Subject: Walking hermit crab for our tabletop games

Hello,

We run robot games in science centres. We need a six-legged walking robot in the shape of a hermit crab. Players steer it by radio, and it carries a shell of small containers that they fill, swap and empty. We expect to need 20 a year.

It works indoors, on flat, dry tables. With its legs stretched out it must fit a 420 mm square, and it may stand up to 250 mm high. Game pieces 25 mm high must pass under its belly. The legs should look like a crab's: seen from above, no more than 25 mm wide beyond the hip. It should walk at 25 mm/s or more without tipping over.

The shell needs at least fifteen containers of 12 ml or more, and six of them must close. Together they carry 50 g. Please leave one free place at the back for add-ons that we will think of later. Players lift the robot by its shell, and children do so too, so aim for 630 g ready to play.

It has to run for 0.45 h on a charge, at an average of 11 W. Our chargers take 7.4 V packs, so the pack must be one of those and must come out for charging. If the radio link drops, the motors must lose power.

Things get broken, and we like to rebuild. The robot should be modular, so that one damaged piece can be replaced without scrapping its neighbours.

It is a middle-priced product: cost matters, but less than repair does. Our own small 3D-printing workshop will build it. There is no money for moulds, and one person does all the bench work with hand tools and one small mill. Nothing should need painting.

Regards,
Games workshop

## Design

**1. What a foot has to bear**

The robot walks on alternate tripods, and the middle foot of a tripod carries about half the weight. At the target mass with payload that is 0.68 kg × 9.81 / 2 = 3.3 N. I design each leg for 5 N, which leaves room for jolts and for a mass overrun. A standing foot is 71 mm out from the lift axis and 29 mm from the knee.

**2. Keeping the motors out of the legs**

The obvious layout puts a servo at each joint. A micro servo of the 23 × 12 mm class measures 15.9 mm below its ears and 14 mm up to the top of its horn. That is 29.9 mm along its shaft, which must lie across the leg at lift and knee, and the limit is 25 mm.

So the servos sit on a rack in the body, and nylon strands of 1.4 mm in PTFE sheaths work the legs. The thigh cover is then 19.2 mm wide and the shin 22 mm.

**3. Twelve servos, not eighteen**

A separate servo for each knee would add six at about 20 g, or 120 g. Instead the lift drum has two grooves, of 8 mm radius for the lift and 9.3 mm for the knee, so the knee turns about as far as the thigh. The price is that a foot cannot be steered along a straight line. Over a full stride a front foot moves about 31 mm sideways against the body, so the feet scrub.

**4. Pressing the foot down**

- Needed at the middle leg: 5 N × (71 + 29) mm = 0.50 N m.
- Available: the crank's centre is 21 mm from the lift axis, and its strand winds on the 8 mm drum, a mean reduction of 2.53. With about 0.69 left after strand friction, 0.8 × 2.53 × 0.69 = 1.4 N m at stall. I take 0.4 of that as lasting, or 0.56 N m.

In the walking stance both strands are in tension when the foot bears load, so neither has to push the robot up. Lift servos have ball bearings, a torque limit and a stall cut-out. Plain pins of 6 mm in 6.4 mm bores carry lift and knee. A stall's 78 N puts 78 / (6 × 5) = 2.6 MPa on a bore, which is little, but wear and the pins' strength across the layers have to be tested.

**5. Swinging the hip with one strand**

A strand buckles if it pushes hard, and a second strand per hip would mean six more sheaths. A torsion spring inside each hollow hip barrel turns the leg back instead. Wire of 1.1 mm, 4.5 turns and 14 mm mean diameter give about 0.072 N m per radian. Wound 101° at rest, the spring gives 0.10 to 0.16 N m over the 22° either way.

The carrier grips the barrel over two PTFE washers, with 0.3 mm of play. On their 20 mm mean diameter that lets a foot 97 mm out move by about 1.5 mm.

**6. Balancing a shell that hangs out behind**

The canisters lean out to the rear and sides, so the rack stands ahead of them, on a post over the battery. It holds two banks of six servos, and each leg's sheaths cross to the opposite bank, which gives them room to curve. A flat deck carries the hips. A keel under it carries the frame, the lift and knee sheaths and the battery.

**7. A shell that can be rebuilt**

A printed dome of 75 mm radius with a 0.9 mm wall would weigh only about 33 g. One crack would scrap it, though, and it could take only one shape.

I use 16 mm tubes that click together on 12 mm spigots: eight straights, eight bends, two Y-junctions, a centre piece and a bridge at the front. Most sockets have twelve keyways, so pieces can be turned in 30° steps. The centre piece holds one empty socket out behind for add-ons.

**8. Canisters**

Eighteen rounded triangles stand in three clusters of six. Each holds 284 mm² × 54.2 mm = 15 ml. Triangles pack round a stem with flats facing each other, so one thin web holds two canisters. Seven have a lid with a screw cap.

**9. Supply and stopping**

A 7.4 V, 0.85 Ah pack holds 6.3 Wh. With every servo stalled the banks draw 6 × 1.6 + 6 × 0.6 = 13.2 A at 7.4 V. A full pack's 8.4 V makes that 15 A, the fuse's whole rating, so the draw has to be measured with the lift servos' torque limits set. An enable line has to be held high for the servos to have power.

**10. Making twenty a year**

There are 36 different printed pieces, and at this volume no mould pays. All are ABS, printed from coloured filament so that nothing is painted. ABS weighs about 1.04 g/cm³ against 1.24 for PLA.

- Most hollow pieces have walls of 0.9 mm, or 0.8 mm for shin covers and canisters, with ribs and pads where screws go in.
- Bends and Y-junctions are printed as halves on their parting face, so the snap arms bend within the layers.
- Straights are printed upright, which keeps their sockets round.
- The carriers' jaws are milled after printing, because support leaves them rough.
- Sheath seats are printed at core size and tapped M3 × 0.5, except the knees' at the winches, which are plain bores.
- The guide tubes are sawn from sheath stock, and the hip springs are coiled from spring wire.
- Bought: servos, pack, connectors, PTFE washers, crimped ferrules and sheath ends, thumb nuts, brass inserts and screws. The control board is made to order.

**11. Assembly**

1. Melt the battery lid's two brass inserts into the keel with a soldering iron. Put springs and washers into the deck's barrels, and screw the keel on from below.
2. Screw the sheaths into their seats.
3. Build each leg on its thigh's pins, slide it onto its barrel, press in the hip lever and secure it from below.
4. Screw on the rack, then the servos, then the winch housings with their sheaths.
5. Click the frame together and into the keel, and screw its bridge to the rack.
6. Crimp each strand at its mark, hook it into its drum and screw the drum to the horn. Thumb nuts trim the knees; servo offsets set swing and lift. Set each lift servo's torque limit on its loaded leg.
7. Fit board, feelers, canister clusters and battery, and plug in the leads.

For service, two screws free the battery lid, and canisters slide out of their clips. A leg comes off once its hip screw and the pressed-in lever are out and its lift and knee strands are free. Their ferrules cannot pass the sheaths, but both strands come out uncut once the thigh is opened, the knee's through a slot in the shin's lug.

**12. Check against the brief**

- **Floor space:** met. Legs stretched, 368 mm wide and about 320 mm long, of 420 mm.
- **Height:** met, about 222 mm to the highest cap, of 250 mm.
- **Leg width:** met, 22 mm of 25 mm.
- **Belly:** to be tested. It is 28.2 mm under the battery lid's ribs as set, but strand stretch and hip play let the body sag in a step. Only 3.2 mm is to spare, so the sag has to be worked out, and the stance set higher if need be.
- **Containers:** met for number, size and lids, with eighteen of 15 ml for fifteen of 12 ml, seven of them closable for six. What an open one keeps on the robot is missed for pieces that roll, and to be tested for others: they point only 19° to 28° above level, and at 19° one filled level with its lip holds about half of its 15 ml. The hub must aim the clusters higher, or the open canisters need lids.
- **Free place for add-ons:** met, by an open bore with keyways. It has no ring for barbs to catch in.
- **Payload of 50 g:** to be tested. The lift drives have the torque, since 0.78 kg × 9.81 / 2 = 3.8 N is under 5 N, but the battery bay's rear wall and the rack's lug are thin and loaded across their layers.
- **Mass:** missed. It comes to about 0.73 kg against 630 g, even with the hollow walls. No cheap change saves 100 g: would a little over 0.73 kg do for the players?
- **Speed:** to be tested on a flat, dry table. A step moves the body at least 44 mm in 1.45 s, or 30 mm/s, before scrubbing. At the slack end the hip spring has only 0.10 − 0.05 N m left after friction, or 0.5 N at the foot. At the taut end the swing servo's lasting torque only just covers spring and friction. This is the design's weakest point. If a leg sticks there, it needs a stronger spring and swing servo.
- **Tipping:** to be tested. I estimate that the centre of mass stays about 21 mm inside the tripod.
- **Run time and 11 W:** to be tested. 6.3 Wh / 11 W = 0.57 h, or 0.46 h using four fifths of the pack.
- **7.4 V pack that comes out:** met, but the leads must be unplugged from the board on top of the rack. A thread in plastic would wear with every charge and could drop the pack, so two M2 machine screws in brass inserts hold the lid. Their bosses are 6.2 mm wide, which leaves 1.5 mm of plastic round a 3.2 mm hole; 4.6 mm would leave 0.7 mm, and could split.
- **Radio steering, and power cut on lost link:** to be tested. The circuit is only outlined, and the firmware is separate. There are no brakes, so the robot may sag.
- **Lifting by the shell:** missed. The body hangs on two barbed joints at the keel and two screws at the bridge. If a joint parts, the robot falls on a child's feet, so a screw through both halves of the spigot must lock each barbed joint of the frame, at the cost of slower rebuilding and of new holes where a piece is turned. Where that screw can hold has to be worked out: the spigot's crowns are 1.4 mm thick over a hollow, too thin for a thread, and like straights sit turned at different angles, so one hole does not suit them all. A lift by tubes and by canisters must then be tested with a margin, and players must still be able to pull a canister out.
- **Modular repair:** to be tested. Pieces can be replaced singly, some at the cost of a strand, but the frame's barbs hold firmly, and parting them needs a trial. A closed lug on the shin would cost the knee strand whenever a leg comes off, so the lug has a slot of 1.5 mm at its outer end, which lets the strand and its ferrule out uncut once the thigh is open. The slotted lug needs a test of its strength and of whether the strand stays in when it pushes.
- **No moulds, no painting, only hand tools and a small mill:** met, by the methods of section 10.
- **Cost:** not costed. Parts, printing and one person's hours for twenty a year have to be added up before release.

Two more points stay open. Without a torque limit, a stalled lift servo can pull about 0.8 / 0.008 × 0.69 = 69 N through a strand before it cuts out, or 78 N on a full pack, and the strand eyes must be tested at that, in case a servo goes in unset. That pull can also crush a child's finger at a hinge, so the lift servos are of a kind whose own driver limits the torque, since a limit in their supply could reset them. The limit may slow a leg, so speed must be tested with it set. Set on a loaded leg to the 0.50 N m that it needs, it still leaves 0.50 / 0.010 = 50 N on a finger 10 mm from the hinge, which must be tested for pinching; if it hurts, the hinge gaps must be covered. The only position sensors are in the servos, so stretch and slack in a strand go unseen, and the firmware has to allow for them.

The frame's locking screws are not in the model that follows. Its release waits for them, for the changes, sums and tests named above and for the buyer's answer on mass.

design.py (build123d, millimetres) builds the pieces and their assembly, and ends with product, the parts list, where each made piece names the folder of its shop programs. Its other words: bodies: what moves as one, the first standing still; joins: how the copies of a body hold; joints: a tree, each at 0 in the pose drawn; stops: copies that meet at the end of a range; couples: gears, screws, belts and cables; springs: their two ends; cables: drawn only; order: each copy with the way it comes from, and how far; show: about six seconds of the product at work; yearly: how many are made in a year; spec: the ratings, loads, sizes and flows of such a product; drives: what moves each axis; tools: tool points with their payload; balances: it walks, flies, swims or balances. Part 1 of 4:

FILE: design.py
"""Six-legged hermit-crab robot: printed pieces, clicked and screwed together, and worked by strands in PTFE sheaths from twelve servos under the shell.

x is the robot's right, y its front, z up. Legs R1 to R3 and L1 to L3 are numbered from the rear.
"""

from math import asin, atan, atan2, cos, degrees, exp, hypot, radians, sin, tan

from build123d import *


# Fits of printed pieces
PLAY = 0.25  # between faces that run on each other
FORK_PLAY = 0.2  # across a leg's hinge, in all; a fork and its shin are printed flat, in whole layers
RUN = 0.4  # on the diameter of a plain bearing
SLIP = 0.2  # on the diameter of a joint that slides together
SNUG = 0.1  # across a joint that a catch holds, where it must not rattle
CATCH, CATCH_RAMP = 0.45, 0.7  # height and flanks of a ridge that clicks in
LEAD = 0.4  # lead-in and edge chamfer
WALL, SKIN_WALL = 0.9, 0.8  # two beads: the wall of what is hollow, and of shin covers and canisters, which are printed finer
LONGEST_BRIDGE, BRIDGE_EASE = 9.4, 0.6  # a wider window has its corners eased, so that its roof prints

# Screws for plastics
SCREW_D, SCREW_PILOT, SCREW_CLEAR, SCREW_SINK = 2, 1.6, 2.4, 4.4
SCREW_HEAD_D, SCREW_HEAD_H, SCREW_POINT = 3.8, 1.66, 1.6
SHORT_SCREW, LONG_SCREW, THROUGH_SCREW = 6.5, 10, 20

# Strands and sheaths: 1.4 mm nylon line in 1/8 x 1/16 in PTFE tube
STRAND_D, STRAND_HOLE = 1.4, 1.8
SHEATH_D, SHEATH_BORE = 3.2, 1.6
# A threaded aluminium end is crimped on each end of a sheath, which butts on the floor of its sleeve; it screws into a tapped seat
END_THREAD, END_PITCH, END_STUD, END_SLEEVE_D, END_SLEEVE_L, END_FLOOR = 3, 0.5, 9, 4.2, 6, 1
END_STUB = 2  # its flared tip stands out of a seat on the chassis, so that the strand touches no printed edge
FERRULE_D, FERRULE_L, END_PLAY = 3, 4, 0.2  # crimped on each end of a strand
HEAD_L = 1  # the strand's tip is melted to a head behind its ferrule

# Skeleton
HIP_Z = 57.5  # lift axes above the floor
CORNER_HIP, MIDDLE_HIP_X, SPLAY = (55, 58), 58, 30
COXA, THIGH, SHIN, FOOT_R = 26, 43, 46, 11
CRANK, CRANK_ANGLE = 21, 80
SWING, LIFT_RANGE, KNEE_STOPS = 22, (-10, 40), (-1, 61)

# Hip
BARREL_R, BARREL_H, HIP_PIN_D = 12, 10, 6
CARRIER_HALF_H, LOWER_FLANGE_R, FLANGE_BEVEL = 8, 11, 1.8
FLANGE_RECESS = (5.8, 8.4, 0.6)  # inner radius, outer radius, depth
WEB_X, WEB_W, TONGUE_T, TONGUE_NECK, KNUCKLE_R = 15, 10, 5, 12, 8
HIP_KEY_R, HIP_KEY_GRIP, HIP_PIN_SEAT, HIP_RUN = 3.9, 0.03, 1, 0.3  # five-sided key, to its flats, pressed in
THRUST_WASHER, WASHER_SINK, WASHER_GRIP = (18, 22, 1), 0.75, 0.06  # PTFE; pressed into each end of a barrel, whose seats print 0.1 to 0.2 smaller still; the flanges run on them
HIP_GAP, JAW_LEAD = 0.4, 0.6  # between barrel and flange; the lower flange's lead-in
BARREL_FLOOR, BARREL_BOSS_R, BARREL_LEDGE, ARBOR_R = 1.75, 4.2, 0.6, 6.1  # a barrel is hollow, and holds the hip's spring
# The spring turns a hip against its strand, which so only ever pulls
SPRING_WIRE, SPRING_R, SPRING_PITCH, SPRING_TURNS, SPRING_LEGS = 1.1, 7, 1.25, 4.5, (7, 13)  # with the hip at rest; the fixed and the moving leg
SPRING_HEADING, SPRING_PRELOAD, SPRING_OVERRUN = 52, 101, 3  # of both legs, from the leg at rest; wound up at rest; past the hip's range
NECK_RIB, NECK_RIB_PITCH = (1.8, 1), 2.4  # length and thickness
LEVER, LEVER_ANGLE, LEVER_W, LEVER_T, LEVER_TAIL = 21, 72, 8, 4, 3.5
LEVER_BOSS_R, LEVER_BOSS_Z, LEVER_BOSS_RIM = 6.5, 4.6, 1
STUD_HEAD_D, STUD_HEAD_T = 12, 1.3
STUD_D, STUD_L, STUD_SCREW_Z = 5, 2, -3.8

# Strand eye
SPOOL_D, EYE_R, EYE_NOSE, EYE_NOSE_R, EYE_GAP = 9, 8, 12, 3.5, 80
EYE_SHOULDER = SPOOL_D / 2 + END_PLAY + HEAD_L + FERRULE_L

# Thigh
CHEEK_T, BOSS_R, CRANK_W, THIGH_BAR, PIN_D, CRANK_PIN_RECESS = 3.2, 7.3, 11.5, 10, 6, 0.8
FORK = TONGUE_T + FORK_PLAY
THIGH_HALF_W = FORK / 2 + CHEEK_T
THIGH_SCREW_X, THIGH_SCREW_SINK, SPACER_R, THIGH_WINDOW = (12, 32), 1.8, 2.4, (13.5, 6.4)
STOP_R, STOP_ARC = 5.5, 28  # a tooth of the thigh runs in a notch of the shin's knuckle
GUIDE_X, GUIDE_L, GUIDE_DROP, GUIDE_WALL, GUIDE_JAW, GUIDE_STOP, GUIDE_BACK = 11.5, 11, 11, 1.2, 1.2, 1.6, 2
COVER_X, COVER_HALF_W, COVER_TOP, COVER_WALL = (0, 41.5), 9.6, 12, WALL
COVER_BROW, COVER_BROW_L = 2.4, 3  # the roof is thicker over the knee
COVER_SIDE = [(0, 13), (1.5, 1), (4, -2), (24, -9.4), (36, -9.4), (40.5, -6), (41.5, -2), (41.5, 13)]
HOOK_X, HOOK_CATCH = (24, 29.5), 0.9

# Shin
KNEE_EYE, KNEE_EYE_ANGLE, KNEE_EYE_R, KNEE_EYE_FLARE = 13, 52, 4.4, 2
SHIN_BAR, SHIN_TIP, SHIN_SOCKET, SHIN_STEADY_X = 6.4, 3, (47, 55.4), (19, 20.6)
SHIN_WALL, DOME_SLOPE = SKIN_WALL, 40  # of the cone inside the dome
SHIN_MOUTH = [(0.5, 12), (0.5, 1.5), (14.5, -12)]

# Chassis
DECK_Z, DECK_T, DECK_HALF_W, DECK_REAR, CHASSIS_FRONT = HIP_Z - BARREL_H / 2, 1, 43, -70, 88
HIP_TAIL_X, HIP_TAIL_W = 34, 22
DECK_OPENINGS = [(56, -68, -39), (66, -14, 27), (32, 15, 50), (66, 40, 52)]  # width, from y, to y
DECK_NOSE = (20, 69)  # width of the deck ahead of y, under the rack's post
CURB = (3.2, 3.2)  # a bar from hip to hip steadies the swing seats
SWING_SEAT_X, SWING_SEAT_Y, SWING_SEAT_L, SEAT_W = 34, (-34, -20, 34), 16, 6.4
SWING_SEAT_TURN = 12  # the corner seats aim at their levers
SWING_Z = HIP_Z + LEVER_BOSS_Z - FORK / 2
KEEL_T, REAR_BEAM_HALF_W, REAR_BEAM_L, BEAM_BEVEL = 4.5, 50, 11, 1.2
KEEL_OPENINGS = [(68, -72, -28), (68, -20, 54.3)]
RAIL_W, CROSS_H, CROSS_CELLS = 9, 6, 7  # rails, cross member and rear beam are closed boxes
BAY_WINDOW, BAY_WINDOW_X, BAY_VENT, BAY_VENT_PITCH = (22, 29), 21.5, (8.6, 11.6), 11
BAY_GUSSET = (1, 8, 9, 2)  # in from the bay's corner, out from it, down, and thick
TRUSS_H, TRUSS_DEPTH, TRUSS_RIM, TRUSS_BAR, TRUSS_SLANT, TRUSS_WINDOWS = 7, 7, 1.4, 2.2, 2, (9, 18)
LIFT_SEAT_BACK, LIFT_SEAT_W, LIFT_Z, KNEE_Z = 15, 5.4, 41, 45.6  # a seat lies on its leg's middle line, with its mouth this far behind the hip's axis
SEAT_THREAD_L = END_STUD - END_STUB
DECK_SCREW_X, DECK_SCREW_Y = 39.5, (-66, -57, -5.5, 5.5, 57, 66)
KEEL_SINK, BAY_SINK = 2, 2.8  # of the screw heads; those over the battery lie deeper
POST_X, POST_Y, POST_R, SCREW_BOSS_R = 7, (59, 80), 2.3, 3.1
BATTERY, BATTERY_PAD = (58, 30, 14), (20, 6, 1.4)  # 2S 850 mAh pack
BAY_Y, BAY_PLAY, LID_T, LID_RIB, LID_SCREW = 71, 0.8, 1.4, (1.3, 3), (37, 74)
LID_SCREW_L, INSERT_HOLE_D, INSERT_L, INSERT_GRIP = 5, 3.2, 4, 0.03  # the lid's machine screws run in brass inserts
LEAD_ROOM, PACK_STOP = 9, 6  # two ribs keep the pack off the end where its leads bend up

# Tube frame
TUBE_R, STRAIGHT, Y_ARM, CENTRE_L = 8, 33, 11.5, 21
Y_CENTRE = (CENTRE_L / 2 + Y_ARM, -80, 138)
WIDE_BEND, SHOULDER_BEND, TIGHT_BEND = (60, 20), (80, 15), (90, 14)  # angle and radius
KNEE_TWIST = 30  # of the wide bends, out of the plane of the Y-junctions
LEAN = degrees(atan(sin(radians(KNEE_TWIST)) / (0.5 + 0.5 * cos(radians(KNEE_TWIST)))))  # the lowest straights then stand square to y
WAIST_R, WAIST_FLAT, WAIST_RAMP, SEAM = 5.2, 6.6, 3.2, 0.3
SPIGOT_D, SPIGOT_L, SOCKET_L, TUBE_HOLLOW_R, TUBE_ROOF, TUBE_END_WALL = 12, 9, 9.4, TUBE_R - WALL, 5.9, 1.2
SOCKET_RING = 8  # where the ring for the barbs opens into a tube's hollow
SNAP_ARM_T, SNAP_ARM_ARC, SPIGOT_CROWN, BARB, BARB_L = 1.4, 36, 6.2, 0.5, 2
KEY_W, KEY_H, KEY_PLAY, SOCKET_GROOVES = 1, 0.6, 0.3, 12
OUTRIGGER, OUTRIGGER_R, OUTRIGGER_WINDOW = 22, 7.6, (8.5, 14, 12.4)
BRIDGE_FLAT, BRIDGE_PAD, BRIDGE_SCREW_X, HUB_TENON = 7, 10.6, 7.8, (9, 7, 7)

# Canister clusters
CAN_L, CAN_SIDE, CAN_CORNER, CAN_WALL, CAN_FLOOR, CAN_CIRCLE = 55, 10, 6, SKIN_WALL, SKIN_WALL, 19.8
CAN_LID_H, CAN_PLUG, CAN_RIM, CAN_RECESS, THUMB_NOTCH = 8.5, 4, 1.8, 0.8, (7, 4.5, 0.5)
NECK_D, NECK_H, NECK_BORE, NECK_OFFSET = 8, 7.4, 5.6, 5
THREAD_PITCH, THREAD_DEPTH, THREAD_START, THREAD_TURNS = 2, 0.8, 1.9, 2
DENT, DENT_Z = (4, 2.2), {"top": 17, "side": 53}  # on a canister's two inner flats
CAP_D, CAP_H, CAP_TOP, CAP_RIBS, CAP_RIB_D, CAP_RING = 12.6, 7.5, 1, 16, 1.3, (4.2, 4.7, 0.25)
SPIDER_H, CLIP_W, CLIP_T, SPIDER_HUB_R = 10, 10.4, 1.3, 8.5
SPIDER_WEB_H, SPIDER_WEB_R = 4.5, 21.5  # inside the clips a spider is lower
TAB_D, TAB_CIRCLE, TAB_ANGLE, TAB_END, GRIP_L = 4.6, 27.4, 210, 3, 7.5
STEM_D, STEM_BORE, STEM_KEY, STEM_KEY_L, STEM_FLOOR = 10, 8.2, 6, 2, 2
SIDE_MOUTH, SIDE_AIM = (75.5, -32, 141), (10, 28, 0)  # centre of the mouths; bearing, elevation and spin
TOP_MOUTH, TOP_AIM = (0, -106.5, 190.5), (-90, 19, 30)
TOP_SPIDER_Z, SIDE_STEM, TOP_STEM = 9, 1.5, 10  # the stems stand out this far under the canisters
HUB_Y, HUB_ARM_W, HUB_BOSS_R, HUB_STRUT, CLUSTER_ROOM = (-47, -36), 7.5, 5.8, (11, 10), 35

# Sheath holders
KNOB_R, KNOB_H, KNOB_RINGS, KNOB_LUG_R = 7.3, 11, (3, 5.6), 3
HOLDER_L, HOLDER_W, HOLDER_T, HOLDER_SLOT, HOLDER_FORK, HOLDER_CHANNEL = 47, 8, 5, (12, 33.5), 36, 1.2
FORK_NECK, FORK_BEAD_R = 2.6, 1.2  # a sheath clicks in between two waisted beads, and lies there unsqueezed
FOOT_TOP, FOOT_W, FOOT_REACH, FOOT_SINK = 13, 7, 16.5, 3.8
Y_BOSS, Y_BOSS_TOP = 7.5, 9

# Micro servos, both of the 23 x 12 mm class, ears on z = 0
SERVO_L, SERVO_W, SERVO_EARS, SERVO_EAR_T, SERVO_HOLES = 22.8, 12.2, 32.3, 2.5, 27.8
SERVO_UP, SERVO_DOWN, SERVO_AXIS, SERVO_COLLAR_D, SERVO_COLLAR_H, SERVO_GEAR_D, SERVO_GEAR_X = 6.8, 15.9, 6.1, 11.6, 4, 5.6, -6.6
SPLINE_D, HORN_Z, HORN_HUB_D, HORN_REACH, HORN_W, HORN_T = 4.8, (11.3, 14), 6.2, 5.9, 3.6, 1.5
HORN_SCREW_L, SERVO_LEAD_Z, SERVO_LEAD_T, SERVO_GROMMET = 6, -11.9, 1.1, (1.5, 4.6, 2.4)
SERVO_STALL, SERVO_AMPS, PACK_VOLTS = {"swing": 0.35, "lift": 0.8}, {"swing": 0.6, "lift": 1.6}, 7.4  # N m and A at stall
SHEATH_FRICTION, END_EFFICIENCY = 0.07, 0.85  # nylon in PTFE; drum, mouth and eye together
SERVO_MID = SERVO_AXIS - SERVO_L / 2
NEAR_EAR, FAR_EAR = SERVO_MID + SERVO_HOLES / 2, SERVO_MID - SERVO_HOLES / 2

# Winch: a drum on the servo's horn, in a housing that keeps the strand in its groove
DRUM_R, DRUM_GROOVE_Z, DRUM_LOW = 8, 13.2, 11.2
KNEE_DRUM_R, KNEE_GROOVE_Z = 9.3, 19.4  # the knee then turns as far as the thigh
GROOVES = {"swing": [(DRUM_R, DRUM_GROOVE_Z)], "lift": [(DRUM_R, DRUM_GROOVE_Z), (KNEE_DRUM_R, KNEE_GROOVE_Z)]}
DRUM_TOP, HOUSING_TOP = {"swing": 16, "lift": 21.6}, {"swing": 15.8, "lift": 22}
GROOVE_DEPTH, GROOVE_ARC, DRUM_LIP, DRUM_WEB, DRUM_HOLLOW_R = 1, 270, 0.5, 2, 5.7
FERRULE_SINK, STRAND_BEND = 1.1, 5  # a ferrule lies this far inside its groove, and the strand bends out to the groove on this radius
HOUSING_GAP, HOUSING_SEAT_X, HOUSING_SEAT_W, HOUSING_FOOT_T, HOUSING_RIB = 0.5, -15.4, 5.2, 3.4, 1.3
SPUR_X, SPUR_TIP, SPUR_DROP = (-11, -2), 1.6, 2  # the strands pull a housing round its screw, against a spur on the flank of the case
RIB_END_X = SERVO_GEAR_X - SERVO_GEAR_D / 2 - SNUG  # and along the case, until its rib butts on the gear's boss
STRAND_SLOT = 6.4  # from the tip of a sheath's end to the drum
HOUSING_MOUTH, HOUSING_DRILLED = Pos(HOUSING_SEAT_X, DRUM_R, DRUM_GROOVE_Z), END_STUD + 2 * END_PITCH
# A knurled thumb nut stands proud of the lift housing's corner, and trims the knee against the thigh by 2.3 degrees a turn, 7 either way
THUMB_NUT_D, THUMB_NUT_T, THUMB_NUT_X, KNEE_END_X = 8, 3, -11.3, -17.2

# Servo rack and board
RACK_Z, RACK_TOP, RACK_HALF_W, RACK_HALF_L, RACK_WALL, RACK_END, RACK_FLOOR = 73, 149, 19, 43, WALL, 1.3, 1.6
SERVO_PAD, FEELER_PAD, PAD_EDGE, PAD_HALF_W, RACK_RIB = 4.2, 6, 2.4, 2.2, 2.3  # the walls are thicker where screws go in
SERVO_SHIFT, LEAD_NOTCH, WINDOW_SIDE, SHIFT_SIDE = 5.5, 3, 14.5, {"swing": -1, "lift": 1}  # a servo goes in off to one side, where its lead passes a notch, and then slides onto its pads
LEAD_CLIP_H, LEAD_CLIP_T = 6, 1
WINCH_PITCH, WINCH_STAGGER, LIFT_ROW_Z, SWING_ROW_Z = 28, 3, 100, 135
WINCH_COLUMNS = {"swing": (-1, 0, 1), "lift": (-1, 1, 0)}  # of the rear, middle and front legs
BOARD_Z, BOARD, BOARD_HOLES, BOARD_HOLE_D, BOARD_BOSS_R, BOARD_OFFSET = 155, (54, 82, 1.2), (18.2, 34), 2.2, 2.3, 3
RACK_EAR, RACK_EAR_R = (21, 77), 4  # carries the front sheath holder
LUG_RIB, LUG_HEAD = (2.2, 3.1), (3.2, 13)  # the lug's head, thick and high, leads the clusters' weight from the bridge into the ribs

# Connectors: JST PH, three ways, side entry, for the servos; XT30 for the battery
PH_BODY, PH_ENGAGED, PH_PLUG_L, PH_PITCH, PH_PIN_X, PH_PIN_D, PH_HOLE = (7.6, 7.9, 4.8), 4.85, 6.85, 2, -6.25, 0.6, 0.75
XT_BODY, XT_ENGAGED, XT_PLUG_L, XT_PITCH, XT_PIN_X, XT_PIN_D, XT_HOLE = (9.1, 10.2, 5.2), 5.5, 12.4, 5, -13.1, 1.6, 1.9
SHROUD, PLUG_GRIP, PIN_TAIL, SOCKET_PITCH = 0.6, 0.03, 3.2, 10
BATTERY_LEAD_D, SERVO_CORE_PITCH, SERVO_LEAD_RUN_Z = 2.2, 1.2, 151.4

# Feelers
FEELER_T, FEELER_ROOT, FEELER_SCREWS, FEELER_STALK_W, FEELER_W = 1.2, (58, 146), (5, 13), 6, 8
FEELER_BLADES = [(-15, 35), (93, 22)]  # angle and length

STANCE = {"R1": (-10, 16), "R2": (-9, 15), "R3": (46, 15), "L1": (226, 18), "L2": (195, 1), "L3": (162, 15)}
RAISED, RAISED_KNEE = "L2", 12


def at(place, x=0, y=0, z=0):
    """A point of a piece, in the robot's coordinates."""
    return (place * Pos(x, y, z)).position


def way(place, x=0, y=0, z=0):
    """A direction of a piece, in the robot's coordinates."""
    return (at(place, x, y, z) - place.position).normalized()


def polar(radius, angle):
    return radius * cos(radians(angle)), radius * sin(radians(angle))


def placed(origin, x_dir, z_dir):
    return Plane(origin, x_dir, z_dir).location


def mirrored(place):
    """The place on the robot's left that answers to one on its right; x and y are mirrored."""
    origin, x, y = (Vector(-v.X, v.Y, v.Z) for v in (place.position, way(place, x=1), way(place, y=1)))
    return placed(origin, x, x.cross(y))


# Places of the legs
LEGS = list(STANCE)
SIDE = {leg: 1 if leg[0] == "R" else -1 for leg in LEGS}
ROW = {leg: int(leg[1]) - 1 for leg in LEGS}
HIPS = [(CORNER_HIP[0], -CORNER_HIP[1]), (MIDDLE_HIP_X, 0), CORNER_HIP]
REST = {leg: 90 - SIDE[leg] * (90 - SPLAY * (ROW[leg] - 1)) for leg in LEGS}
PULL = {leg: SIDE[leg] * (1 if ROW[leg] == 0 else -1) for leg in LEGS}  # the way that a swing strand turns its hip, seen from above
LEVER_TURN = {leg: PULL[leg] * LEVER_ANGLE for leg in LEGS}
WOUND = {leg: PULL[leg] * (STANCE[leg][0] - REST[leg]) for leg in LEGS}


def standing_knee(lift):
    """The bend of the knee that puts the foot on the floor."""
    return degrees(asin((HIP_Z - FOOT_R - THIGH * sin(radians(lift))) / SHIN)) - lift


def pointing(origin, target, axis):
    """A strand eye on its spool, with its nose toward the sheath seat."""
    line = target - origin
    return placed(origin, line - axis * line.dot(axis), axis)


KNEE = {leg: RAISED_KNEE if leg == RAISED else standing_knee(STANCE[leg][1]) for leg in LEGS}
HIP_AT = {leg: Pos(SIDE[leg] * HIPS[ROW[leg]][0], HIPS[ROW[leg]][1], HIP_Z) * Rot(0, 0, STANCE[leg][0]) for leg in LEGS}
BARREL_AT = {leg: Pos(HIP_AT[leg].position.X, HIP_AT[leg].position.Y, DECK_Z) * Rot(0, 0, REST[leg]) for leg in LEGS}
THIGH_AT = {leg: HIP_AT[leg] * Pos(COXA, 0, 0) * Rot(0, STANCE[leg][1], 0) for leg in LEGS}
SHIN_AT = {leg: THIGH_AT[leg] * Pos(THIGH, 0, 0) * Rot(0, KNEE[leg], 0) for leg in LEGS}
LEVER_AT = {leg: HIP_AT[leg] * Rot(0, 0, LEVER_TURN[leg]) for leg in LEGS}
CRANK_TIP, KNEE_EYE_AT = polar(CRANK, -CRANK_ANGLE), polar(KNEE_EYE, -KNEE_EYE_ANGLE)
# Sheath seats: the origin is the mouth that the strand leaves by, and x points along the sheath
SWING_SEAT = {leg: Pos(SIDE[leg] * SWING_SEAT_X, SWING_SEAT_Y[ROW[leg]], SWING_Z) * Rot(0, 0, 90 + SIDE[leg] * (90 + SWING_SEAT_TURN * (ROW[leg] - 1))) for leg in LEGS}
LIFT_SEAT = {leg: Pos(HIP_AT[leg].position.X, HIP_AT[leg].position.Y, LIFT_Z) * Rot(0, 0, REST[leg] + 180) * Pos(LIFT_SEAT_BACK, 0, 0) for leg in LEGS}
SEAT_AT = {(leg, axis): seat for leg in LEGS for axis, seat in (("swing", SWING_SEAT[leg]), ("lift", LIFT_SEAT[leg]), ("knee", LIFT_SEAT[leg] * Pos(0, 0, KNEE_Z - LIFT_Z)))}
SWING_EYE_AT = {leg: pointing(at(LEVER_AT[leg], LEVER, 0, SWING_Z - HIP_Z), SWING_SEAT[leg].position, Vector(0, 0, 1)) for leg in LEGS}
LIFT_EYE_AT = {leg: pointing(at(THIGH_AT[leg], CRANK_TIP[0], 0, CRANK_TIP[1]), LIFT_SEAT[leg].position, way(THIGH_AT[leg], y=1)) for leg in LEGS}


# Places of the frame, on the right. Each is a seam: x runs along the tube, and a bend turns toward y.
def past(seam, bend):
    angle, radius = bend
    return seam * Pos(0, radius, 0) * Rot(0, 0, angle) * Pos(0, -radius, 0)


BACK = Pos(0, *Y_CENTRE[1:]) * Rot(90 - LEAN, 0, 0)  # the plane of the Y-junctions; z points out of the shell
Y_AT = BACK * Pos(Y_CENTRE[0], 0, 0) * Rot(0, 0, 60)
ALONG = Pos(STRAIGHT, 0, 0)
MIDDLE_SEAM = Y_AT * Rot(0, 0, -120) * Pos(Y_ARM, 0, 0) * Rot(180, 0, 0)
WIDE_SEAM = MIDDLE_SEAM * ALONG * Rot(KNEE_TWIST, 0, 0)
LOWER_SEAM = past(WIDE_SEAM, WIDE_BEND)
FOOT_SEAM = placed(at(LOWER_SEAM, STRAIGHT), way(LOWER_SEAM, x=1), way(LOWER_SEAM, x=1).cross(Vector(0, 1, 0)))
KEEL_SEAM = past(FOOT_SEAM, TIGHT_BEND)
UPPER_SEAM = Y_AT * Pos(Y_ARM, 0, 0) * Rot(180, 0, 0)
SHOULDER_TWIST = 90 + degrees(asin(tan(radians(30)) / tan(radians(SHOULDER_BEND[0]))))  # the top straights then run square to x
SHOULDER_SEAM = UPPER_SEAM * ALONG * Rot(SHOULDER_TWIST, 0, 0)
TOP_SEAM = past(SHOULDER_SEAM, SHOULDER_BEND)
FRONT_SEAM = placed(at(TOP_SEAM, STRAIGHT), way(TOP_SEAM, x=1), way(TOP_SEAM, x=1).cross(Vector(-1, 0, 0)))
BRIDGE_END = past(FRONT_SEAM, TIGHT_BEND).position
CHASSIS_REAR = KEEL_SEAM.position.Y
RACK_Y = BRIDGE_END.Y + BRIDGE_FLAT + RACK_HALF_L
BRIDGE_AT = Pos(0, BRIDGE_END.Y, BRIDGE_END.Z)
RACK_AT = Pos(0, RACK_Y, 0)
BOARD_AT = RACK_AT * Pos(0, 0, BOARD_Z)


def aimed(mouth, aim):
    """A cluster: its origin lies amid the canisters' floors, z points out of their mouths."""
    bearing, elevation, spin = aim
    return Pos(*mouth) * Rot(0, 0, bearing) * Rot(0, 90 - elevation, 0) * Rot(0, 0, spin) * Pos(0, 0, -CAN_L)


CLUSTER_AT = {"top": aimed(TOP_MOUTH, TOP_AIM), "right": aimed(SIDE_MOUTH, SIDE_AIM),
              "left": aimed((-SIDE_MOUTH[0], *SIDE_MOUTH[1:]), (180 - SIDE_AIM[0], SIDE_AIM[1], -SIDE_AIM[2]))}
# The canisters that have a lid, and the corner that its neck stands in
LIDS = {"top": {1: 60, 2: -60, 3: -60}, "right": {1: 60, 2: -60}, "left": {4: -60, 5: -60}}
CAN_AT = {(name, k): place * Rot(0, 0, 60 * k) * Pos(CAN_CIRCLE, 0, 0) for name, place in CLUSTER_AT.items() for k in range(6)}
LID_AT = {(name, k): CAN_AT[name, k] * Pos(0, 0, CAN_L) * Rot(0, 0, turn - 60) for name in LIDS for k, turn in LIDS[name].items()}
CAP_ON_LID = Pos(*polar(NECK_OFFSET, 60), CAN_LID_H - CAN_RECESS + NECK_H + CAP_TOP - CAP_H)


def servo_place(side, column, row_z, stagger):
    """The two banks of the rack are alike, turned half round; each servo hangs with its long end down."""
    return RACK_AT * Rot(0, 0, 90 - 90 * side) * placed((RACK_HALF_W, side * column * WINCH_PITCH + stagger, row_z), (0, 0, 1), (1, 0, 0))


# A leg's sheaths cross to the bank on the other side
SERVO_AT = {(leg, axis): servo_place(-SIDE[leg], WINCH_COLUMNS[axis][ROW[leg]], row_z, stagger) for leg in LEGS
            for axis, row_z, stagger in (("swing", SWING_ROW_Z, -WINCH_STAGGER), ("lift", LIFT_ROW_Z, WINCH_STAGGER))}

# Sockets on the board: the origin is the mouth, and x points out of it
SERVO_SOCKETS = {(leg, axis): Rot(0, 0, 90 + 90 * SIDE[leg]) * Pos(BOARD[0] / 2, SOCKET_PITCH * (-2 * SIDE[leg] * WINCH_COLUMNS[axis][ROW[leg]] + half), BOARD[2])
                 for leg in LEGS for axis, half in (("swing", -0.5), ("lift", 0.5))}
BATTERY_SOCKET = Pos(0, BOARD_OFFSET + BOARD[1] / 2, BOARD[2]) * Rot(0, 0, 90)

# Sheath holders: the one on the right carries the loop of leg L1's lift sheath; the others are spare
WAIST_AT = {1: MIDDLE_SEAM * Pos(STRAIGHT / 2, 0, 0), -1: mirrored(MIDDLE_SEAM) * Pos(STRAIGHT / 2, 0, 0) * Rot(180, 0, 0)}


def holder_place(point, turn, along, depth):
    """A holder behind the frame, screwed on at `point` of the frame's plane, `along` its arm from the knob."""
    return BACK * Pos(point.X, point.Y, -depth - HOLDER_T) * Rot(0, 0, turn) * Pos(-along, 0, 0)


HOLDER_SCREW_AT = [23.5, 15.5, 26.5]
HOLDER_AT = [holder_place(at(BACK.inverse() * WAIST_AT[1], FOOT_REACH), 30, HOLDER_SCREW_AT[0], FOOT_TOP),
             holder_place(at(BACK.inverse() * WAIST_AT[-1]), 10, HOLDER_SCREW_AT[1], FOOT_TOP),
             holder_place(Vector(Y_BOSS - Y_CENTRE[0], 0), 144, HOLDER_SCREW_AT[2], Y_BOSS_TOP),
             RACK_AT * Pos(RACK_EAR[0], -RACK_HALF_L, RACK_EAR[1]) * Rot(90, 0, 0) * Rot(0, 0, 10)]


# ---------------------------------------------------------------- legs
ON_TOP = (Align.CENTER, Align.CENTER, Align.MIN)
BELOW = (Align.CENTER, Align.CENTER, Align.MAX)


def across(y):
    """The side view of a leg piece at y; it extrudes toward -y."""
    return Plane.XZ.offset(-y)


def bore(diameter, length, both=False):
    """The room of a hole from z = 0 down, with a lead-in at its mouth (at both, if it goes through)."""
    r = diameter / 2
    far = [(r, LEAD - length), (r + LEAD, -length)] if both else [(r, -length)]
    with BuildPart(mode=Mode.PRIVATE) as room:
        with BuildSketch(Plane.XZ):
            Polygon((0, 0), (0, -length), *far[::-1], (r, -LEAD), (r + LEAD, 0), align=None)
        revolve(axis=Axis.Z)
    return room.part


def peg(diameter, length):
    """A pin from z = 0 up, with a lead-in at its end."""
    with BuildPart(mode=Mode.PRIVATE) as pin:
        Cylinder(diameter / 2, length, align=ON_TOP)
        chamfer(pin.edges().sort_by(Axis.Z)[-1], LEAD)
    return pin.part


def ridge(length, width):
    """A catch on z = 0, long in y; its sloping flanks let it click both ways."""
    with BuildPart(mode=Mode.PRIVATE) as catch:
        with BuildSketch(across(length / 2)):
            w = width / 2
            Polygon((-w, -SNUG), (w, -SNUG), (w, 0), (w - CATCH_RAMP, CATCH), (CATCH_RAMP - w, CATCH), (-w, 0), align=None)
        extrude(amount=length)
    return catch.part


def spring_leg(turn, length, half_w, hand=1):
    """In plan, a strip along a leg of the hip's spring, which leaves the coil on its tangent with this heading."""
    with BuildSketch(mode=Mode.PRIVATE) as strip:
        with Locations(Rot(0, 0, hand * turn) * Pos(length / 2, -hand * SPRING_R)):
            Rectangle(abs(length), 2 * half_w)
    return strip.sketch


def make_hip_carrier():
    inner, (rib_l, rib_t) = BARREL_H / 2 + HIP_GAP, NECK_RIB
    with BuildPart() as carrier:
        with Locations((0, 0, inner)):
            Cylinder(BARREL_R, CARRIER_HALF_H - inner, align=ON_TOP)
        chamfer(carrier.edges().sort_by(Axis.Z)[-1], FLANGE_BEVEL)
        with BuildSketch(Plane.XY.offset(CARRIER_HALF_H)):
            Circle(FLANGE_RECESS[1])
            Circle(FLANGE_RECESS[0], mode=Mode.SUBTRACT)
        extrude(amount=-FLANGE_RECESS[2], mode=Mode.SUBTRACT)
        with Locations((0, 0, -inner)):
            Cylinder(LOWER_FLANGE_R, CARRIER_HALF_H - inner, align=BELOW)
        for z, depth in ((inner, LEAD), (-inner, JAW_LEAD)):  # they lead the flanges over the washers
            chamfer(carrier.edges().filter_by(GeomType.CIRCLE).filter_by_position(Axis.Z, z - SNUG, z + SNUG), depth)
        with BuildSketch(across(WEB_W / 2)):
            Polygon((FLANGE_RECESS[1], -CARRIER_HALF_H), (WEB_X - FLANGE_BEVEL, -CARRIER_HALF_H), (WEB_X, FLANGE_BEVEL - CARRIER_HALF_H),
                    (WEB_X, CARRIER_HALF_H - FLANGE_BEVEL), (WEB_X - FLANGE_BEVEL, CARRIER_HALF_H), (FLANGE_RECESS[1], CARRIER_HALF_H), align=None)
        extrude(amount=WEB_W)
        with BuildSketch(across(TONGUE_T / 2)):
            with Locations((COXA, 0)):
                Circle(KNUCKLE_R)
            with Locations((WEB_X - FLANGE_BEVEL, -CARRIER_HALF_H)):
                Rectangle(COXA - WEB_X + FLANGE_BEVEL + 2, TONGUE_NECK + 1.5, align=Align.MIN)
        extrude(amount=TONGUE_T)
        with BuildSketch(*[Plane.XY.offset(k * NECK_RIB_PITCH) for k in (-1, 0, 1)]):
            Polygon((WEB_X, -WEB_W / 2), (WEB_X + rib_l, -TONGUE_T / 2), (WEB_X + rib_l, TONGUE_T / 2), (WEB_X, WEB_W / 2), align=None)
        extrude(amount=rib_t / 2, both=True)
        Cylinder(BARREL_R + PLAY + 0.1, 2 * inner, mode=Mode.SUBTRACT)
        for hand in (1, -1):  # the spring's leg bears on one of these bevels
            extrude(spring_leg(SPRING_HEADING, 2 * BARREL_R, SPRING_WIRE / 2, hand), amount=inner, both=True, mode=Mode.SUBTRACT)
            extrude(Pos(-SPRING_WIRE, 0) * spring_leg(SPRING_HEADING, 2 * BARREL_R, SPRING_WIRE / 2, hand), amount=inner, both=True, mode=Mode.SUBTRACT)
        with Locations(across(-TONGUE_T / 2) * Pos(COXA, 0, 0)):
            add(bore(PIN_D + RUN, TONGUE_T, both=True), mode=Mode.SUBTRACT)
        with BuildSketch(Plane.XY.offset(inner)):
            RegularPolygon(HIP_KEY_R - HIP_KEY_GRIP, 5, major_radius=False)
        extrude(amount=CARRIER_HALF_H, mode=Mode.SUBTRACT)
        with Locations((0, 0, -inner)):
            add(bore(HIP_PIN_D + SNUG, HIP_PIN_SEAT), mode=Mode.SUBTRACT)
        Cylinder(SCREW_CLEAR / 2, 2 * CARRIER_HALF_H, mode=Mode.SUBTRACT)
    return carrier.part


def make_thrust_washer():
    hole, outside, thickness = THRUST_WASHER
    with BuildPart() as washer:
        Cylinder(outside / 2, thickness, align=ON_TOP)
        Hole(hole / 2)
    return washer.part


SPRING_Z = BARREL_FLOOR + SPRING_WIRE / 2  # of the fixed leg, above the barrel's foot


def spring_path(leg):
    """The middle of a hip spring's wire, as its hip winds it: the fixed leg's tip, the coil's two ends and the moving leg's tip."""
    hand, turns = PULL[leg], SPRING_TURNS + WOUND[leg] / 360
    fixed, moving = (Rot(0, 0, hand * turn) * Pos(0, -hand * SPRING_R, z) for turn, z in
                     ((SPRING_HEADING + 180, SPRING_Z), (SPRING_HEADING + WOUND[leg], SPRING_Z + turns * SPRING_PITCH)))
    return at(fixed, -SPRING_LEGS[0]), at(fixed), at(moving), at(moving, SPRING_LEGS[1])


def hip_spring(leg):
    """A torsion spring about its barrel's foot; it is right-handed where the strand turns the hip to the left."""
    tip, start, end, far = spring_path(leg)
    with BuildPart() as spring:
        with BuildLine(mode=Mode.PRIVATE) as coil:
            Helix(SPRING_PITCH, end.Z - start.Z, SPRING_R, lefthand=PULL[leg] < 0)
        path = Pos(0, 0, start.Z) * Rot(0, 0, degrees(atan2(start.Y, start.X))) * coil.wire()
        with BuildSketch(Plane(path @ 0, z_dir=path % 0)):
            Circle(SPRING_WIRE / 2)
        sweep(path=path, is_frenet=True)
        for root, point in ((start, tip), (end, far)):
            face = spring.faces().filter_by(GeomType.PLANE).sort_by_distance(root)[0]
            extrude(face, amount=(point - root).length, dir=point - root)
    return spring.part


def make_hip_spring_r1():
    return hip_spring("R1")


def make_hip_spring_r2():
    return hip_spring("R2")


def make_hip_spring_r3():
    return hip_spring("R3")


def make_hip_spring_l2():
    return hip_spring("L2")


def make_hip_spring_l3():
    return hip_spring("L3")


def make_hip_lever():
    inner = BARREL_H / 2 + HIP_GAP
    key_end = inner + SLIP
    with BuildPart() as lever:
        with BuildSketch(Plane.XY.offset(CARRIER_HALF_H)):
            with Locations(((LEVER - LEVER_TAIL) / 2, 0)):
                SlotCenterToCenter(LEVER + LEVER_TAIL, LEVER_W)
        extrude(amount=LEVER_T)
        chamfer(lever.edges().group_by(Axis.Z)[-1], 2 * LEAD)
        with BuildSketch(Plane.XY.offset(key_end)):
            RegularPolygon(HIP_KEY_R, 5, major_radius=False)
        extrude(amount=CARRIER_HALF_H - key_end)
        chamfer(lever.edges().group_by(Axis.Z)[0], SEAM)
        with Locations(Pos(0, 0, key_end) * Rot(180, 0, 0)):
            add(peg(HIP_PIN_D, key_end + inner + HIP_PIN_SEAT))
        with Locations((LEVER, 0, LEVER_BOSS_Z)):
            Cylinder(LEVER_BOSS_R, LEVER_BOSS_RIM, align=ON_TOP)
        with Locations((LEVER, 0, LEVER_BOSS_Z + LEVER_BOSS_RIM)):
            Cone(LEVER_BOSS_R, LEVER_W / 2 - 0.2, LEVER_BOSS_R - LEVER_W / 2 + 0.2, align=ON_TOP)
        with Locations(Pos(LEVER, 0, LEVER_BOSS_Z) * Rot(180, 0, 0)):
            add(bore(STUD_D, STUD_L + SLIP), mode=Mode.SUBTRACT)
            Hole(SCREW_PILOT / 2, LONG_SCREW + STUD_SCREW_Z + 0.6)
        with Locations((0, 0, -inner - HIP_PIN_SEAT)):
            Cylinder(SCREW_PILOT / 2, SHORT_SCREW, align=ON_TOP, mode=Mode.SUBTRACT)
    return lever.part


def make_eye_stud():
    """The spool that the swing eye turns on; z = 0 bears on the lever."""
    with BuildPart() as stud:
        add(peg(STUD_D - SLIP, STUD_L))
        Cylinder(SPOOL_D / 2, FORK, align=BELOW)
        with Locations((0, 0, -FORK)):
            Cylinder(STUD_HEAD_D / 2, STUD_HEAD_T, align=BELOW)
        with Locations(Pos(0, 0, -FORK - STUD_HEAD_T) * Rot(180, 0, 0)):
            CounterBoreHole(SCREW_CLEAR / 2, SCREW_SINK / 2, FORK + STUD_HEAD_T + STUD_SCREW_Z)
    return stud.part


def make_strand_eye():
    """An open ring. The strand is drawn in through the gap and out by the nose: its ferrule pulls on a shoulder, and its head pushes on the spool."""
    with BuildPart() as eye:
        with BuildSketch():
            Circle(EYE_R)
            with Locations((EYE_NOSE - EYE_NOSE_R, 0)):
                Circle(EYE_NOSE_R)
            fillet(vertices().filter_by(lambda v: abs(v.Y) > 1), 3)
            Polygon((0, 0), polar(2 * EYE_R, 180 - EYE_GAP / 2), polar(2 * EYE_R, 180 + EYE_GAP / 2), align=None, mode=Mode.SUBTRACT)
        extrude(amount=TONGUE_T / 2, both=True)
        with Locations((0, 0, TONGUE_T / 2)):
            add(bore(SPOOL_D + RUN, TONGUE_T, both=True), mode=Mode.SUBTRACT)
        with Locations(Plane.YZ):
            Cylinder((STRAND_D + SLIP) / 2, EYE_NOSE + 1, align=ON_TOP, mode=Mode.SUBTRACT)
            Cylinder((FERRULE_D + SLIP) / 2, EYE_SHOULDER, align=ON_TOP, mode=Mode.SUBTRACT)
    return eye.part


def make_ferrule():
    """As crimped; z = 0 is the face that pulls, and the strand leaves toward +z."""
    with BuildPart() as ferrule:
        Cylinder(FERRULE_D / 2, FERRULE_L, align=BELOW)
        Hole(STRAND_D / 2)
    return ferrule.part


def make_sheath_end():
    """As crimped; z = 0 is the sleeve's shoulder, and the strand leaves the stud toward +z."""
    with BuildPart() as end:
        with BuildSketch(Plane.XZ):
            stud, sleeve, hole = END_THREAD / 2, END_SLEEVE_D / 2, SHEATH_BORE / 2
            Polygon((hole, -END_FLOOR), (SHEATH_D / 2, -END_FLOOR), (SHEATH_D / 2, -END_SLEEVE_L), (sleeve, -END_SLEEVE_L), (sleeve, 0), (stud, 0),
                    (stud, END_STUD - SLIP), (stud - SLIP, END_STUD), (hole + SLIP, END_STUD), (hole, END_STUD - 2 * LEAD), align=None)
        revolve(axis=Axis.Z)
    return end.part


def make_thumb_nut():
    """Knurled nylon, about its middle; its thread drags, so it stays as it is set."""
    with BuildPart() as nut:
        with BuildSketch():
            Circle(THUMB_NUT_D / 2)
            with PolarLocations(THUMB_NUT_D / 2, 16):
                Rectangle(LEAD, LEAD, rotation=45, mode=Mode.SUBTRACT)
            Circle(END_THREAD / 2, mode=Mode.SUBTRACT)
        extrude(amount=THUMB_NUT_T / 2, both=True)
    return nut.part


def knee_sector(first, last, radius):
    """In a leg's side view, about the knee: what lies between two angles, outside this radius."""
    with BuildSketch(mode=Mode.PRIVATE) as sector:
        Polygon((0, 0), *[polar(2 * KNUCKLE_R, angle) for angle in (first, (first + last) / 2, last)], align=None)
        Circle(radius, mode=Mode.SUBTRACT)
    return sector.sketch


def thigh_cheek(y):
    """One side of the thigh with its crank, from y toward -y."""
    with BuildPart(mode=Mode.PRIVATE) as cheek:
        with BuildSketch(across(y)) as side:
            with Locations((0, 0), (THIGH, 0), CRANK_TIP):
                Circle(BOSS_R)
            Rectangle(THIGH, THIGH_BAR, align=(Align.MIN, Align.CENTER))
            with Locations(Rot(0, 0, -CRANK_ANGLE)):
                Rectangle(CRANK, CRANK_W, align=(Align.MIN, Align.CENTER))
            Polygon((0, 0), polar(CRANK / 2 + 1, -CRANK_ANGLE + 22), (GUIDE_X + 2.5, -THIGH_BAR / 2), (GUIDE_X + 0.5, 0), align=None)
            fillet(side.vertices().filter_by(lambda v: len([e for e in side.edges() if e.geom_type == GeomType.CIRCLE and e.distance_to(v) < 1e-6]) == 1), 2)
        extrude(amount=CHEEK_T)
        chamfer(cheek.edges().group_by(Axis.Y)[-1 if y > 0 else 0], LEAD)
        with BuildSketch(across(y)):  # under the cover
            with Locations((sum(THIGH_SCREW_X) / 2, 0)):
                RectangleRounded(*THIGH_WINDOW, 2)
        extrude(amount=CHEEK_T, mode=Mode.SUBTRACT)
    return cheek.part


def make_thigh_pin_half():
    inner = across(FORK / 2)
    with BuildPart() as half:
        add(thigh_cheek(THIGH_HALF_W))
        with BuildSketch(inner):
            with Locations(CRANK_TIP):
                Circle(SPOOL_D / 2)
            with Locations(*[(x, 0) for x in THIGH_SCREW_X]):
                RectangleRounded(2 * SPACER_R, THIGH_BAR - 3, 1.5)
            with BuildSketch(mode=Mode.PRIVATE) as tooth:  # the knee's stop
                add(knee_sector(180 - STOP_ARC / 2, 180 + STOP_ARC / 2, STOP_R + PLAY))
                Circle(THIGH - THIGH_SCREW_X[1], mode=Mode.INTERSECT)
            with Locations((THIGH, 0)):
                add(tooth.sketch)
        extrude(amount=FORK)
        with Locations(inner):
            with Locations((0, 0), (THIGH, 0)):
                add(peg(PIN_D, FORK + CHEEK_T))
            with Locations(CRANK_TIP):
                add(peg(PIN_D, FORK + CHEEK_T - CRANK_PIN_RECESS))
        # The guide tube slides in from the hip's end, between two jaws, up to a lip
        low, high = (hand * (SHEATH_D / 2 + GUIDE_WALL) - GUIDE_DROP for hand in (-1, 1))
        back, bar = THIGH_HALF_W - GUIDE_BACK, 1 - THIGH_BAR / 2
        with BuildSketch(Plane.YZ.offset(GUIDE_X)):
            Polygon((-GUIDE_JAW, low), (THIGH_HALF_W, low), (THIGH_HALF_W, bar), (back, bar), (back, high), (-GUIDE_JAW, high), align=None)
            with Locations((-GUIDE_JAW, -GUIDE_DROP)):
                SlotCenterToCenter(2 * GUIDE_JAW, STRAND_HOLE, mode=Mode.SUBTRACT)
        extrude(amount=GUIDE_L + GUIDE_WALL)
        with Locations(Pos(GUIDE_X, 0, -GUIDE_DROP) * Rot(0, -90, 0)):
            add(bore(SHEATH_D + SLIP, GUIDE_L), mode=Mode.SUBTRACT)
        with Locations(across(-FORK / 2)):
            with Locations(*[(x, 0) for x in THIGH_SCREW_X]):
                Hole(SCREW_PILOT / 2, SHORT_SCREW - 0.5)
    return half.part


def make_thigh_eye_half():
    with BuildPart() as half:
        add(thigh_cheek(-FORK / 2))
        with BuildSketch(Plane.YZ.offset(GUIDE_X - PLAY)):  # a finger shuts the guide tube in
            root, bar, low, r = 1 - THIGH_HALF_W, -THIGH_BAR / 2, STRAND_HOLE / 2 + SNUG - GUIDE_DROP, SHEATH_D / 2
            Polygon((root, bar), (root, bar - GUIDE_STOP), (-r, low), (r, low), (r, bar), align=None)
        extrude(amount=-GUIDE_STOP)
        with Locations(across(-THIGH_HALF_W)):
            with Locations((0, 0), (THIGH, 0), CRANK_TIP):
                add(bore(PIN_D + SLIP, CHEEK_T, both=True), mode=Mode.SUBTRACT)
            with Locations(*[(x, 0) for x in THIGH_SCREW_X]):  # under the cover
                CounterBoreHole(SCREW_CLEAR / 2, SCREW_SINK / 2, THIGH_SCREW_SINK, CHEEK_T)
    return half.part

def make_guide_tube():
    with BuildPart() as tube:
        with BuildSketch():
            Circle(SHEATH_D / 2)
            Circle(SHEATH_BORE / 2, mode=Mode.SUBTRACT)
        extrude(amount=GUIDE_L)
    return tube.part


def make_thigh_cover():
    """A hood, open below. Two hooks snap under the thigh's bar, and two ribs sit on it between its bosses."""
    crown, inner, bar = COVER_TOP - COVER_HALF_W, COVER_HALF_W - COVER_WALL, THIGH_BAR / 2
    with BuildPart() as cover:
        with BuildSketch(Plane.YZ.offset(COVER_X[0])):
            for radius, mode in ((COVER_HALF_W, Mode.ADD), (inner, Mode.SUBTRACT)):
                with Locations((0, crown - COVER_TOP)):
                    SlotCenterToCenter(2 * COVER_TOP, 2 * radius, rotation=90, mode=mode)
        extrude(amount=COVER_X[1] - COVER_X[0])
        with BuildSketch(Plane.YZ.offset(COVER_X[1])):
            with Locations((0, crown)):
                Circle(COVER_HALF_W - COVER_WALL / 2)
                Rectangle(3 * COVER_HALF_W, COVER_HALF_W, align=(Align.CENTER, Align.MIN), mode=Mode.INTERSECT)
                Ellipse(inner + 0.1, COVER_HALF_W - COVER_BROW, mode=Mode.SUBTRACT)
        extrude(amount=-COVER_BROW_L)
        with BuildSketch(Plane.XZ) as side:
            Polygon(*COVER_SIDE, align=None)
            fillet(side.vertices().filter_by(lambda v: v.Y < COVER_TOP), 2.5)
        extrude(amount=COVER_HALF_W + 1, both=True, mode=Mode.INTERSECT)
        for hand in (1, -1):
            with BuildSketch(Plane.YZ.offset(HOOK_X[0])):
                face, catch, wall = hand * (THIGH_HALF_W + 0.05), hand * (THIGH_HALF_W - HOOK_CATCH - LEAD), hand * (inner + COVER_WALL / 2)
                Polygon(*[(wall, 2 - bar), (face, 2 - bar), (face, 0.1 - bar), (catch, -bar - 0.2), (catch, -bar - 1), (wall, -bar - 4)][::hand], align=None)
            extrude(amount=HOOK_X[1] - HOOK_X[0])
            with BuildSketch(across(hand * (FORK + CHEEK_T) / 2 + COVER_WALL / 2)):
                roof, foot = COVER_TOP - 1.8, BOSS_R - 1.1
                Polygon((foot, bar), (THIGH - foot, bar), (THIGH - foot + 1, bar + 0.5), (THIGH - foot + 4, bar + 3.5), (THIGH - foot + 4, roof),
                        (foot - 4, roof), (foot - 4, bar + 3.5), (foot - 1, bar + 0.5), align=None)
            extrude(amount=COVER_WALL)
    return cover.part


def make_shin_core():
    steady, (rear, front) = ((FOOT_R - SHIN_WALL - SNUG / 2) ** 2 - (TONGUE_T / 2) ** 2) ** 0.5, SHIN_STEADY_X
    with BuildPart() as core:
        with BuildSketch(across(TONGUE_T / 2)):
            Circle(KNUCKLE_R)
            neck = SHIN_SOCKET[0] + 3
            flank = [(0, SHIN_BAR / 2), (rear, SHIN_BAR / 2), (neck, SHIN_TIP / 2), (SHIN_SOCKET[1], SHIN_TIP / 2)]
            Polygon(*[(x, -z) for x, z in flank], *flank[::-1], align=None)
            # A web that steadies the cover and clicks behind its bead
            Polygon((rear - 1.5, 0), (rear, -steady), (front, -steady), (front + 2.5, 0), (front, steady), (rear, steady), align=None)
            # The notch whose ends meet the thigh's tooth
            add(knee_sector(180 + KNEE_STOPS[0] - STOP_ARC / 2, 180 + KNEE_STOPS[1] + STOP_ARC / 2, STOP_R), mode=Mode.SUBTRACT)
        extrude(amount=TONGUE_T)
        chamfer(core.edges().group_by(Axis.X)[-1], LEAD)
        with BuildSketch(across(TONGUE_T / 2)):
            with Locations(KNEE_EYE_AT):
                Circle(KNEE_EYE_R)
            with Locations(Rot(0, 0, -KNEE_EYE_ANGLE)):
                Rectangle(KNEE_EYE, 2 * KNEE_EYE_R - 2, align=(Align.MIN, Align.CENTER))
        extrude(amount=TONGUE_T / 2)
        with Locations(across(-TONGUE_T / 2)):
            add(bore(PIN_D + RUN, TONGUE_T, both=True), mode=Mode.SUBTRACT)
        with BuildSketch(Plane.XY.offset(KNEE_EYE_AT[1])):
            with Locations((KNEE_EYE_AT[0], 0)):
                Rectangle(STRAND_HOLE / 2 + KNEE_EYE_FLARE, KNEE_EYE_FLARE, align=Align.MIN)
                Rectangle(STRAND_HOLE / 2, TONGUE_T, align=Align.MIN)
                with Locations((STRAND_HOLE / 2 + KNEE_EYE_FLARE, KNEE_EYE_FLARE)):
                    Circle(KNEE_EYE_FLARE, mode=Mode.SUBTRACT)
        revolve(axis=Axis((KNEE_EYE_AT[0], 0, KNEE_EYE_AT[1]), (0, 1, 0)), mode=Mode.SUBTRACT)
        with BuildSketch(across(0)):  # a slot lets the strand out sideways with its ferrule on; it opens across a standing leg's pull, but a raised leg's push leans toward it
            with Locations(Rot(0, 0, -KNEE_EYE_ANGLE) * Pos(KNEE_EYE, 0)):
                Rectangle(KNEE_EYE_R + 1, STRAND_D + SNUG, align=(Align.MIN, Align.CENTER))
        extrude(amount=TONGUE_T, both=True, mode=Mode.SUBTRACT)
    return core.part


def make_shin_cover():
    """A thin sleeve with a domed foot. Its inside narrows to the socket for the core."""
    inner, bead = FOOT_R - SHIN_WALL, SHIN_STEADY_X[0] - SNUG
    with BuildPart() as cover:
        with BuildSketch():
            with BuildLine():
                Polyline((SHIN, FOOT_R), (0, FOOT_R), (0, inner),
                         (bead - 5 * CATCH, inner), (bead - 2 * CATCH, inner - CATCH), (bead - CATCH, inner - CATCH), (bead, inner),
                         (SHIN_SOCKET[0], inner), (SHIN_SOCKET[1], inner - (SHIN_SOCKET[1] - SHIN_SOCKET[0]) / tan(radians(DOME_SLOPE))),
                         (SHIN_SOCKET[1], 0), (SHIN + FOOT_R, 0))
                CenterArc((SHIN, 0), FOOT_R, 0, 90)
            make_face()
        revolve(axis=Axis.X)
        with BuildSketch(Plane.XZ):
            Polygon((-1, FOOT_R + 1), (-1, -FOOT_R - 1), *SHIN_MOUTH[::-1], align=None)
        extrude(amount=FOOT_R + 1, both=True, mode=Mode.SUBTRACT)
        with BuildSketch(Plane.YZ.offset(SHIN_SOCKET[1])):
            Rectangle(TONGUE_T + SNUG, SHIN_TIP + SNUG)
        extrude(amount=SHIN_SOCKET[0] - SHIN_SOCKET[1], mode=Mode.SUBTRACT)
    return cover.part


# ---------------------------------------------------------------- the click joint of the frame
def half_spigot():
    """Half a spigot along +x, on z = 0: an arch with a key on top, and a barbed arm on each side."""
    r, hold = SPIGOT_D / 2, SPIGOT_L - BARB_L
    with BuildPart(mode=Mode.PRIVATE) as spigot:
        with BuildSketch():
            Polygon((0, r - SNAP_ARM_T), (SPIGOT_L, r - SNAP_ARM_T), (SPIGOT_L, r - SEAM), (hold + 0.4, r + BARB), (hold, r + BARB), (hold - 0.2, r), (0, r), align=None)
        revolve(axis=Axis.X, revolution_arc=SNAP_ARM_ARC)
        mirror(about=Plane.XZ)
        with BuildSketch(Plane.YZ):
            Circle(r)
            Rectangle(KEY_W, r + KEY_H, align=(Align.CENTER, Align.MIN))
            Rectangle(SPIGOT_CROWN, SPIGOT_D, align=(Align.CENTER, Align.MIN), mode=Mode.INTERSECT)
            Rectangle(SPIGOT_CROWN - 2 * WALL, r - 1.5 * WALL, align=(Align.CENTER, Align.MIN), mode=Mode.SUBTRACT)
        extrude(amount=SPIGOT_L - 1)
    return spigot.part


def grooved_bore():
    """The section of a socket: its grooves take the spigot's keys in steps of 30 degrees."""
    with BuildSketch(mode=Mode.PRIVATE) as section:
        Circle((SPIGOT_D + SLIP) / 2)
        with PolarLocations(SPIGOT_D / 2, SOCKET_GROOVES):
            Rectangle(2 * KEY_H + SLIP, KEY_W + 2 * KEY_PLAY)
    return section.sketch


def keyed_bore():
    """The section of a socket that is printed lying: two keyways with sloping flanks."""
    r, top, side = (SPIGOT_D + SLIP) / 2, SPIGOT_D / 2 + KEY_H + SLIP / 2, KEY_W / 2 + KEY_PLAY
    with BuildSketch(mode=Mode.PRIVATE) as section:
        Circle(r)
        with PolarLocations(0, 2):
            Polygon(polar(r - 0.1, 55), (side, top), (-side, top), polar(r - 0.1, 125), align=None)
    return section.sketch


def socket(section):
    """The room for a spigot, from x = 0 along +x; the barbs catch in the ring at its far end."""
    r, hold = (SPIGOT_D + SLIP) / 2, SPIGOT_L - BARB_L - SLIP
    ring = SPIGOT_D / 2 + KEY_H + SLIP
    with BuildPart(mode=Mode.PRIVATE) as room:
        extrude(Plane.YZ * section, amount=hold)
        with BuildSketch():
            Polygon((0, 0), (SOCKET_L, 0), (SOCKET_L, ring - 0.9), (SOCKET_L - 1.2, ring), (hold + 0.05, ring), (hold - 0.25, r - 0.1), (LEAD + 0.2, r - 0.1), (0, r + LEAD), align=None)
        revolve(axis=Axis.X)
    return room.part


def half_tube_section():
    """The tube's upper half; its edges are broken, so that the two halves show a seam."""
    edge = (TUBE_R ** 2 - SEAM ** 2) ** 0.5
    with BuildSketch(mode=Mode.PRIVATE) as section:
        with BuildLine():
            Polyline((-edge, SEAM), (SEAM - TUBE_R, 0), (TUBE_R - SEAM, 0), (edge, SEAM))
            ThreePointArc((edge, SEAM), (0, TUBE_R), (-edge, SEAM))
        make_face()
    return section.sketch


def half_tube_hollow():
    """Its roof is flat, and prints as a bridge."""
    with BuildSketch(mode=Mode.PRIVATE) as section:
        Circle(TUBE_HOLLOW_R)
        Rectangle(2 * TUBE_R, 2 * TUBE_ROOF, mode=Mode.INTERSECT)
    return section.sketch


def bend_half(bend):
    angle, radius = bend
    with BuildPart() as half:
        revolve(Plane.YZ * half_tube_section(), Axis((0, radius, 0), (0, 0, 1)), angle)
        with Locations(Rot(0, 0, 180), past(Location(), bend)):
            add(half_spigot())
        end = degrees(TUBE_END_WALL / (radius - TUBE_HOLLOW_R))
        with BuildSketch(Plane(past(Location(), (end, radius)) * Plane.YZ.location)):
            add(half_tube_hollow())
        revolve(axis=Axis((0, radius, 0), (0, 0, 1)), revolution_arc=angle - 2 * end, mode=Mode.SUBTRACT)
    return half.part


def make_wide_bend_half():
    return bend_half(WIDE_BEND)


def make_shoulder_bend_half():
    return bend_half(SHOULDER_BEND)


def make_tight_bend_half():
    return bend_half(TIGHT_BEND)


def y_half(boss):
    with BuildPart(mode=Mode.PRIVATE) as arm:
        extrude(Plane.YZ * half_tube_section(), amount=Y_ARM)
        extrude(Plane.YZ * half_tube_hollow(), amount=Y_ARM - TUBE_END_WALL, mode=Mode.SUBTRACT)
        with BuildSketch():
            Polygon((0, 0), polar(3 * Y_ARM, -60), polar(3 * Y_ARM, 60), align=None)
        extrude(amount=TUBE_R + 1, mode=Mode.INTERSECT)
        with Locations((Y_ARM, 0)):
            add(half_spigot())
    with BuildPart() as half:
        with PolarLocations(0, 3):
            add(arm.part)
        if boss:  # carries a sheath holder
            with Locations(Pos(*polar(Y_BOSS, 120), Y_BOSS_TOP)):
                Cylinder(FOOT_W / 2, Y_BOSS_TOP, align=BELOW)
                Hole(SCREW_PILOT / 2, SHORT_SCREW + 1)
    return half.part


def make_y_half():
    return y_half(boss=False)


def make_y_boss_half():
    return y_half(boss=True)


def socket_tube(length):
    """A tube along +x with a socket in each end."""
    with BuildPart(mode=Mode.PRIVATE) as tube:
        with Locations(Plane.YZ):
            Cylinder(TUBE_R, length, align=ON_TOP)
        chamfer(tube.edges().filter_by(GeomType.CIRCLE), LEAD)
        with Locations(Location(), Pos(length, 0, 0) * Rot(0, 0, 180)):
            add(socket(grooved_bore()), mode=Mode.SUBTRACT)
    return tube.part
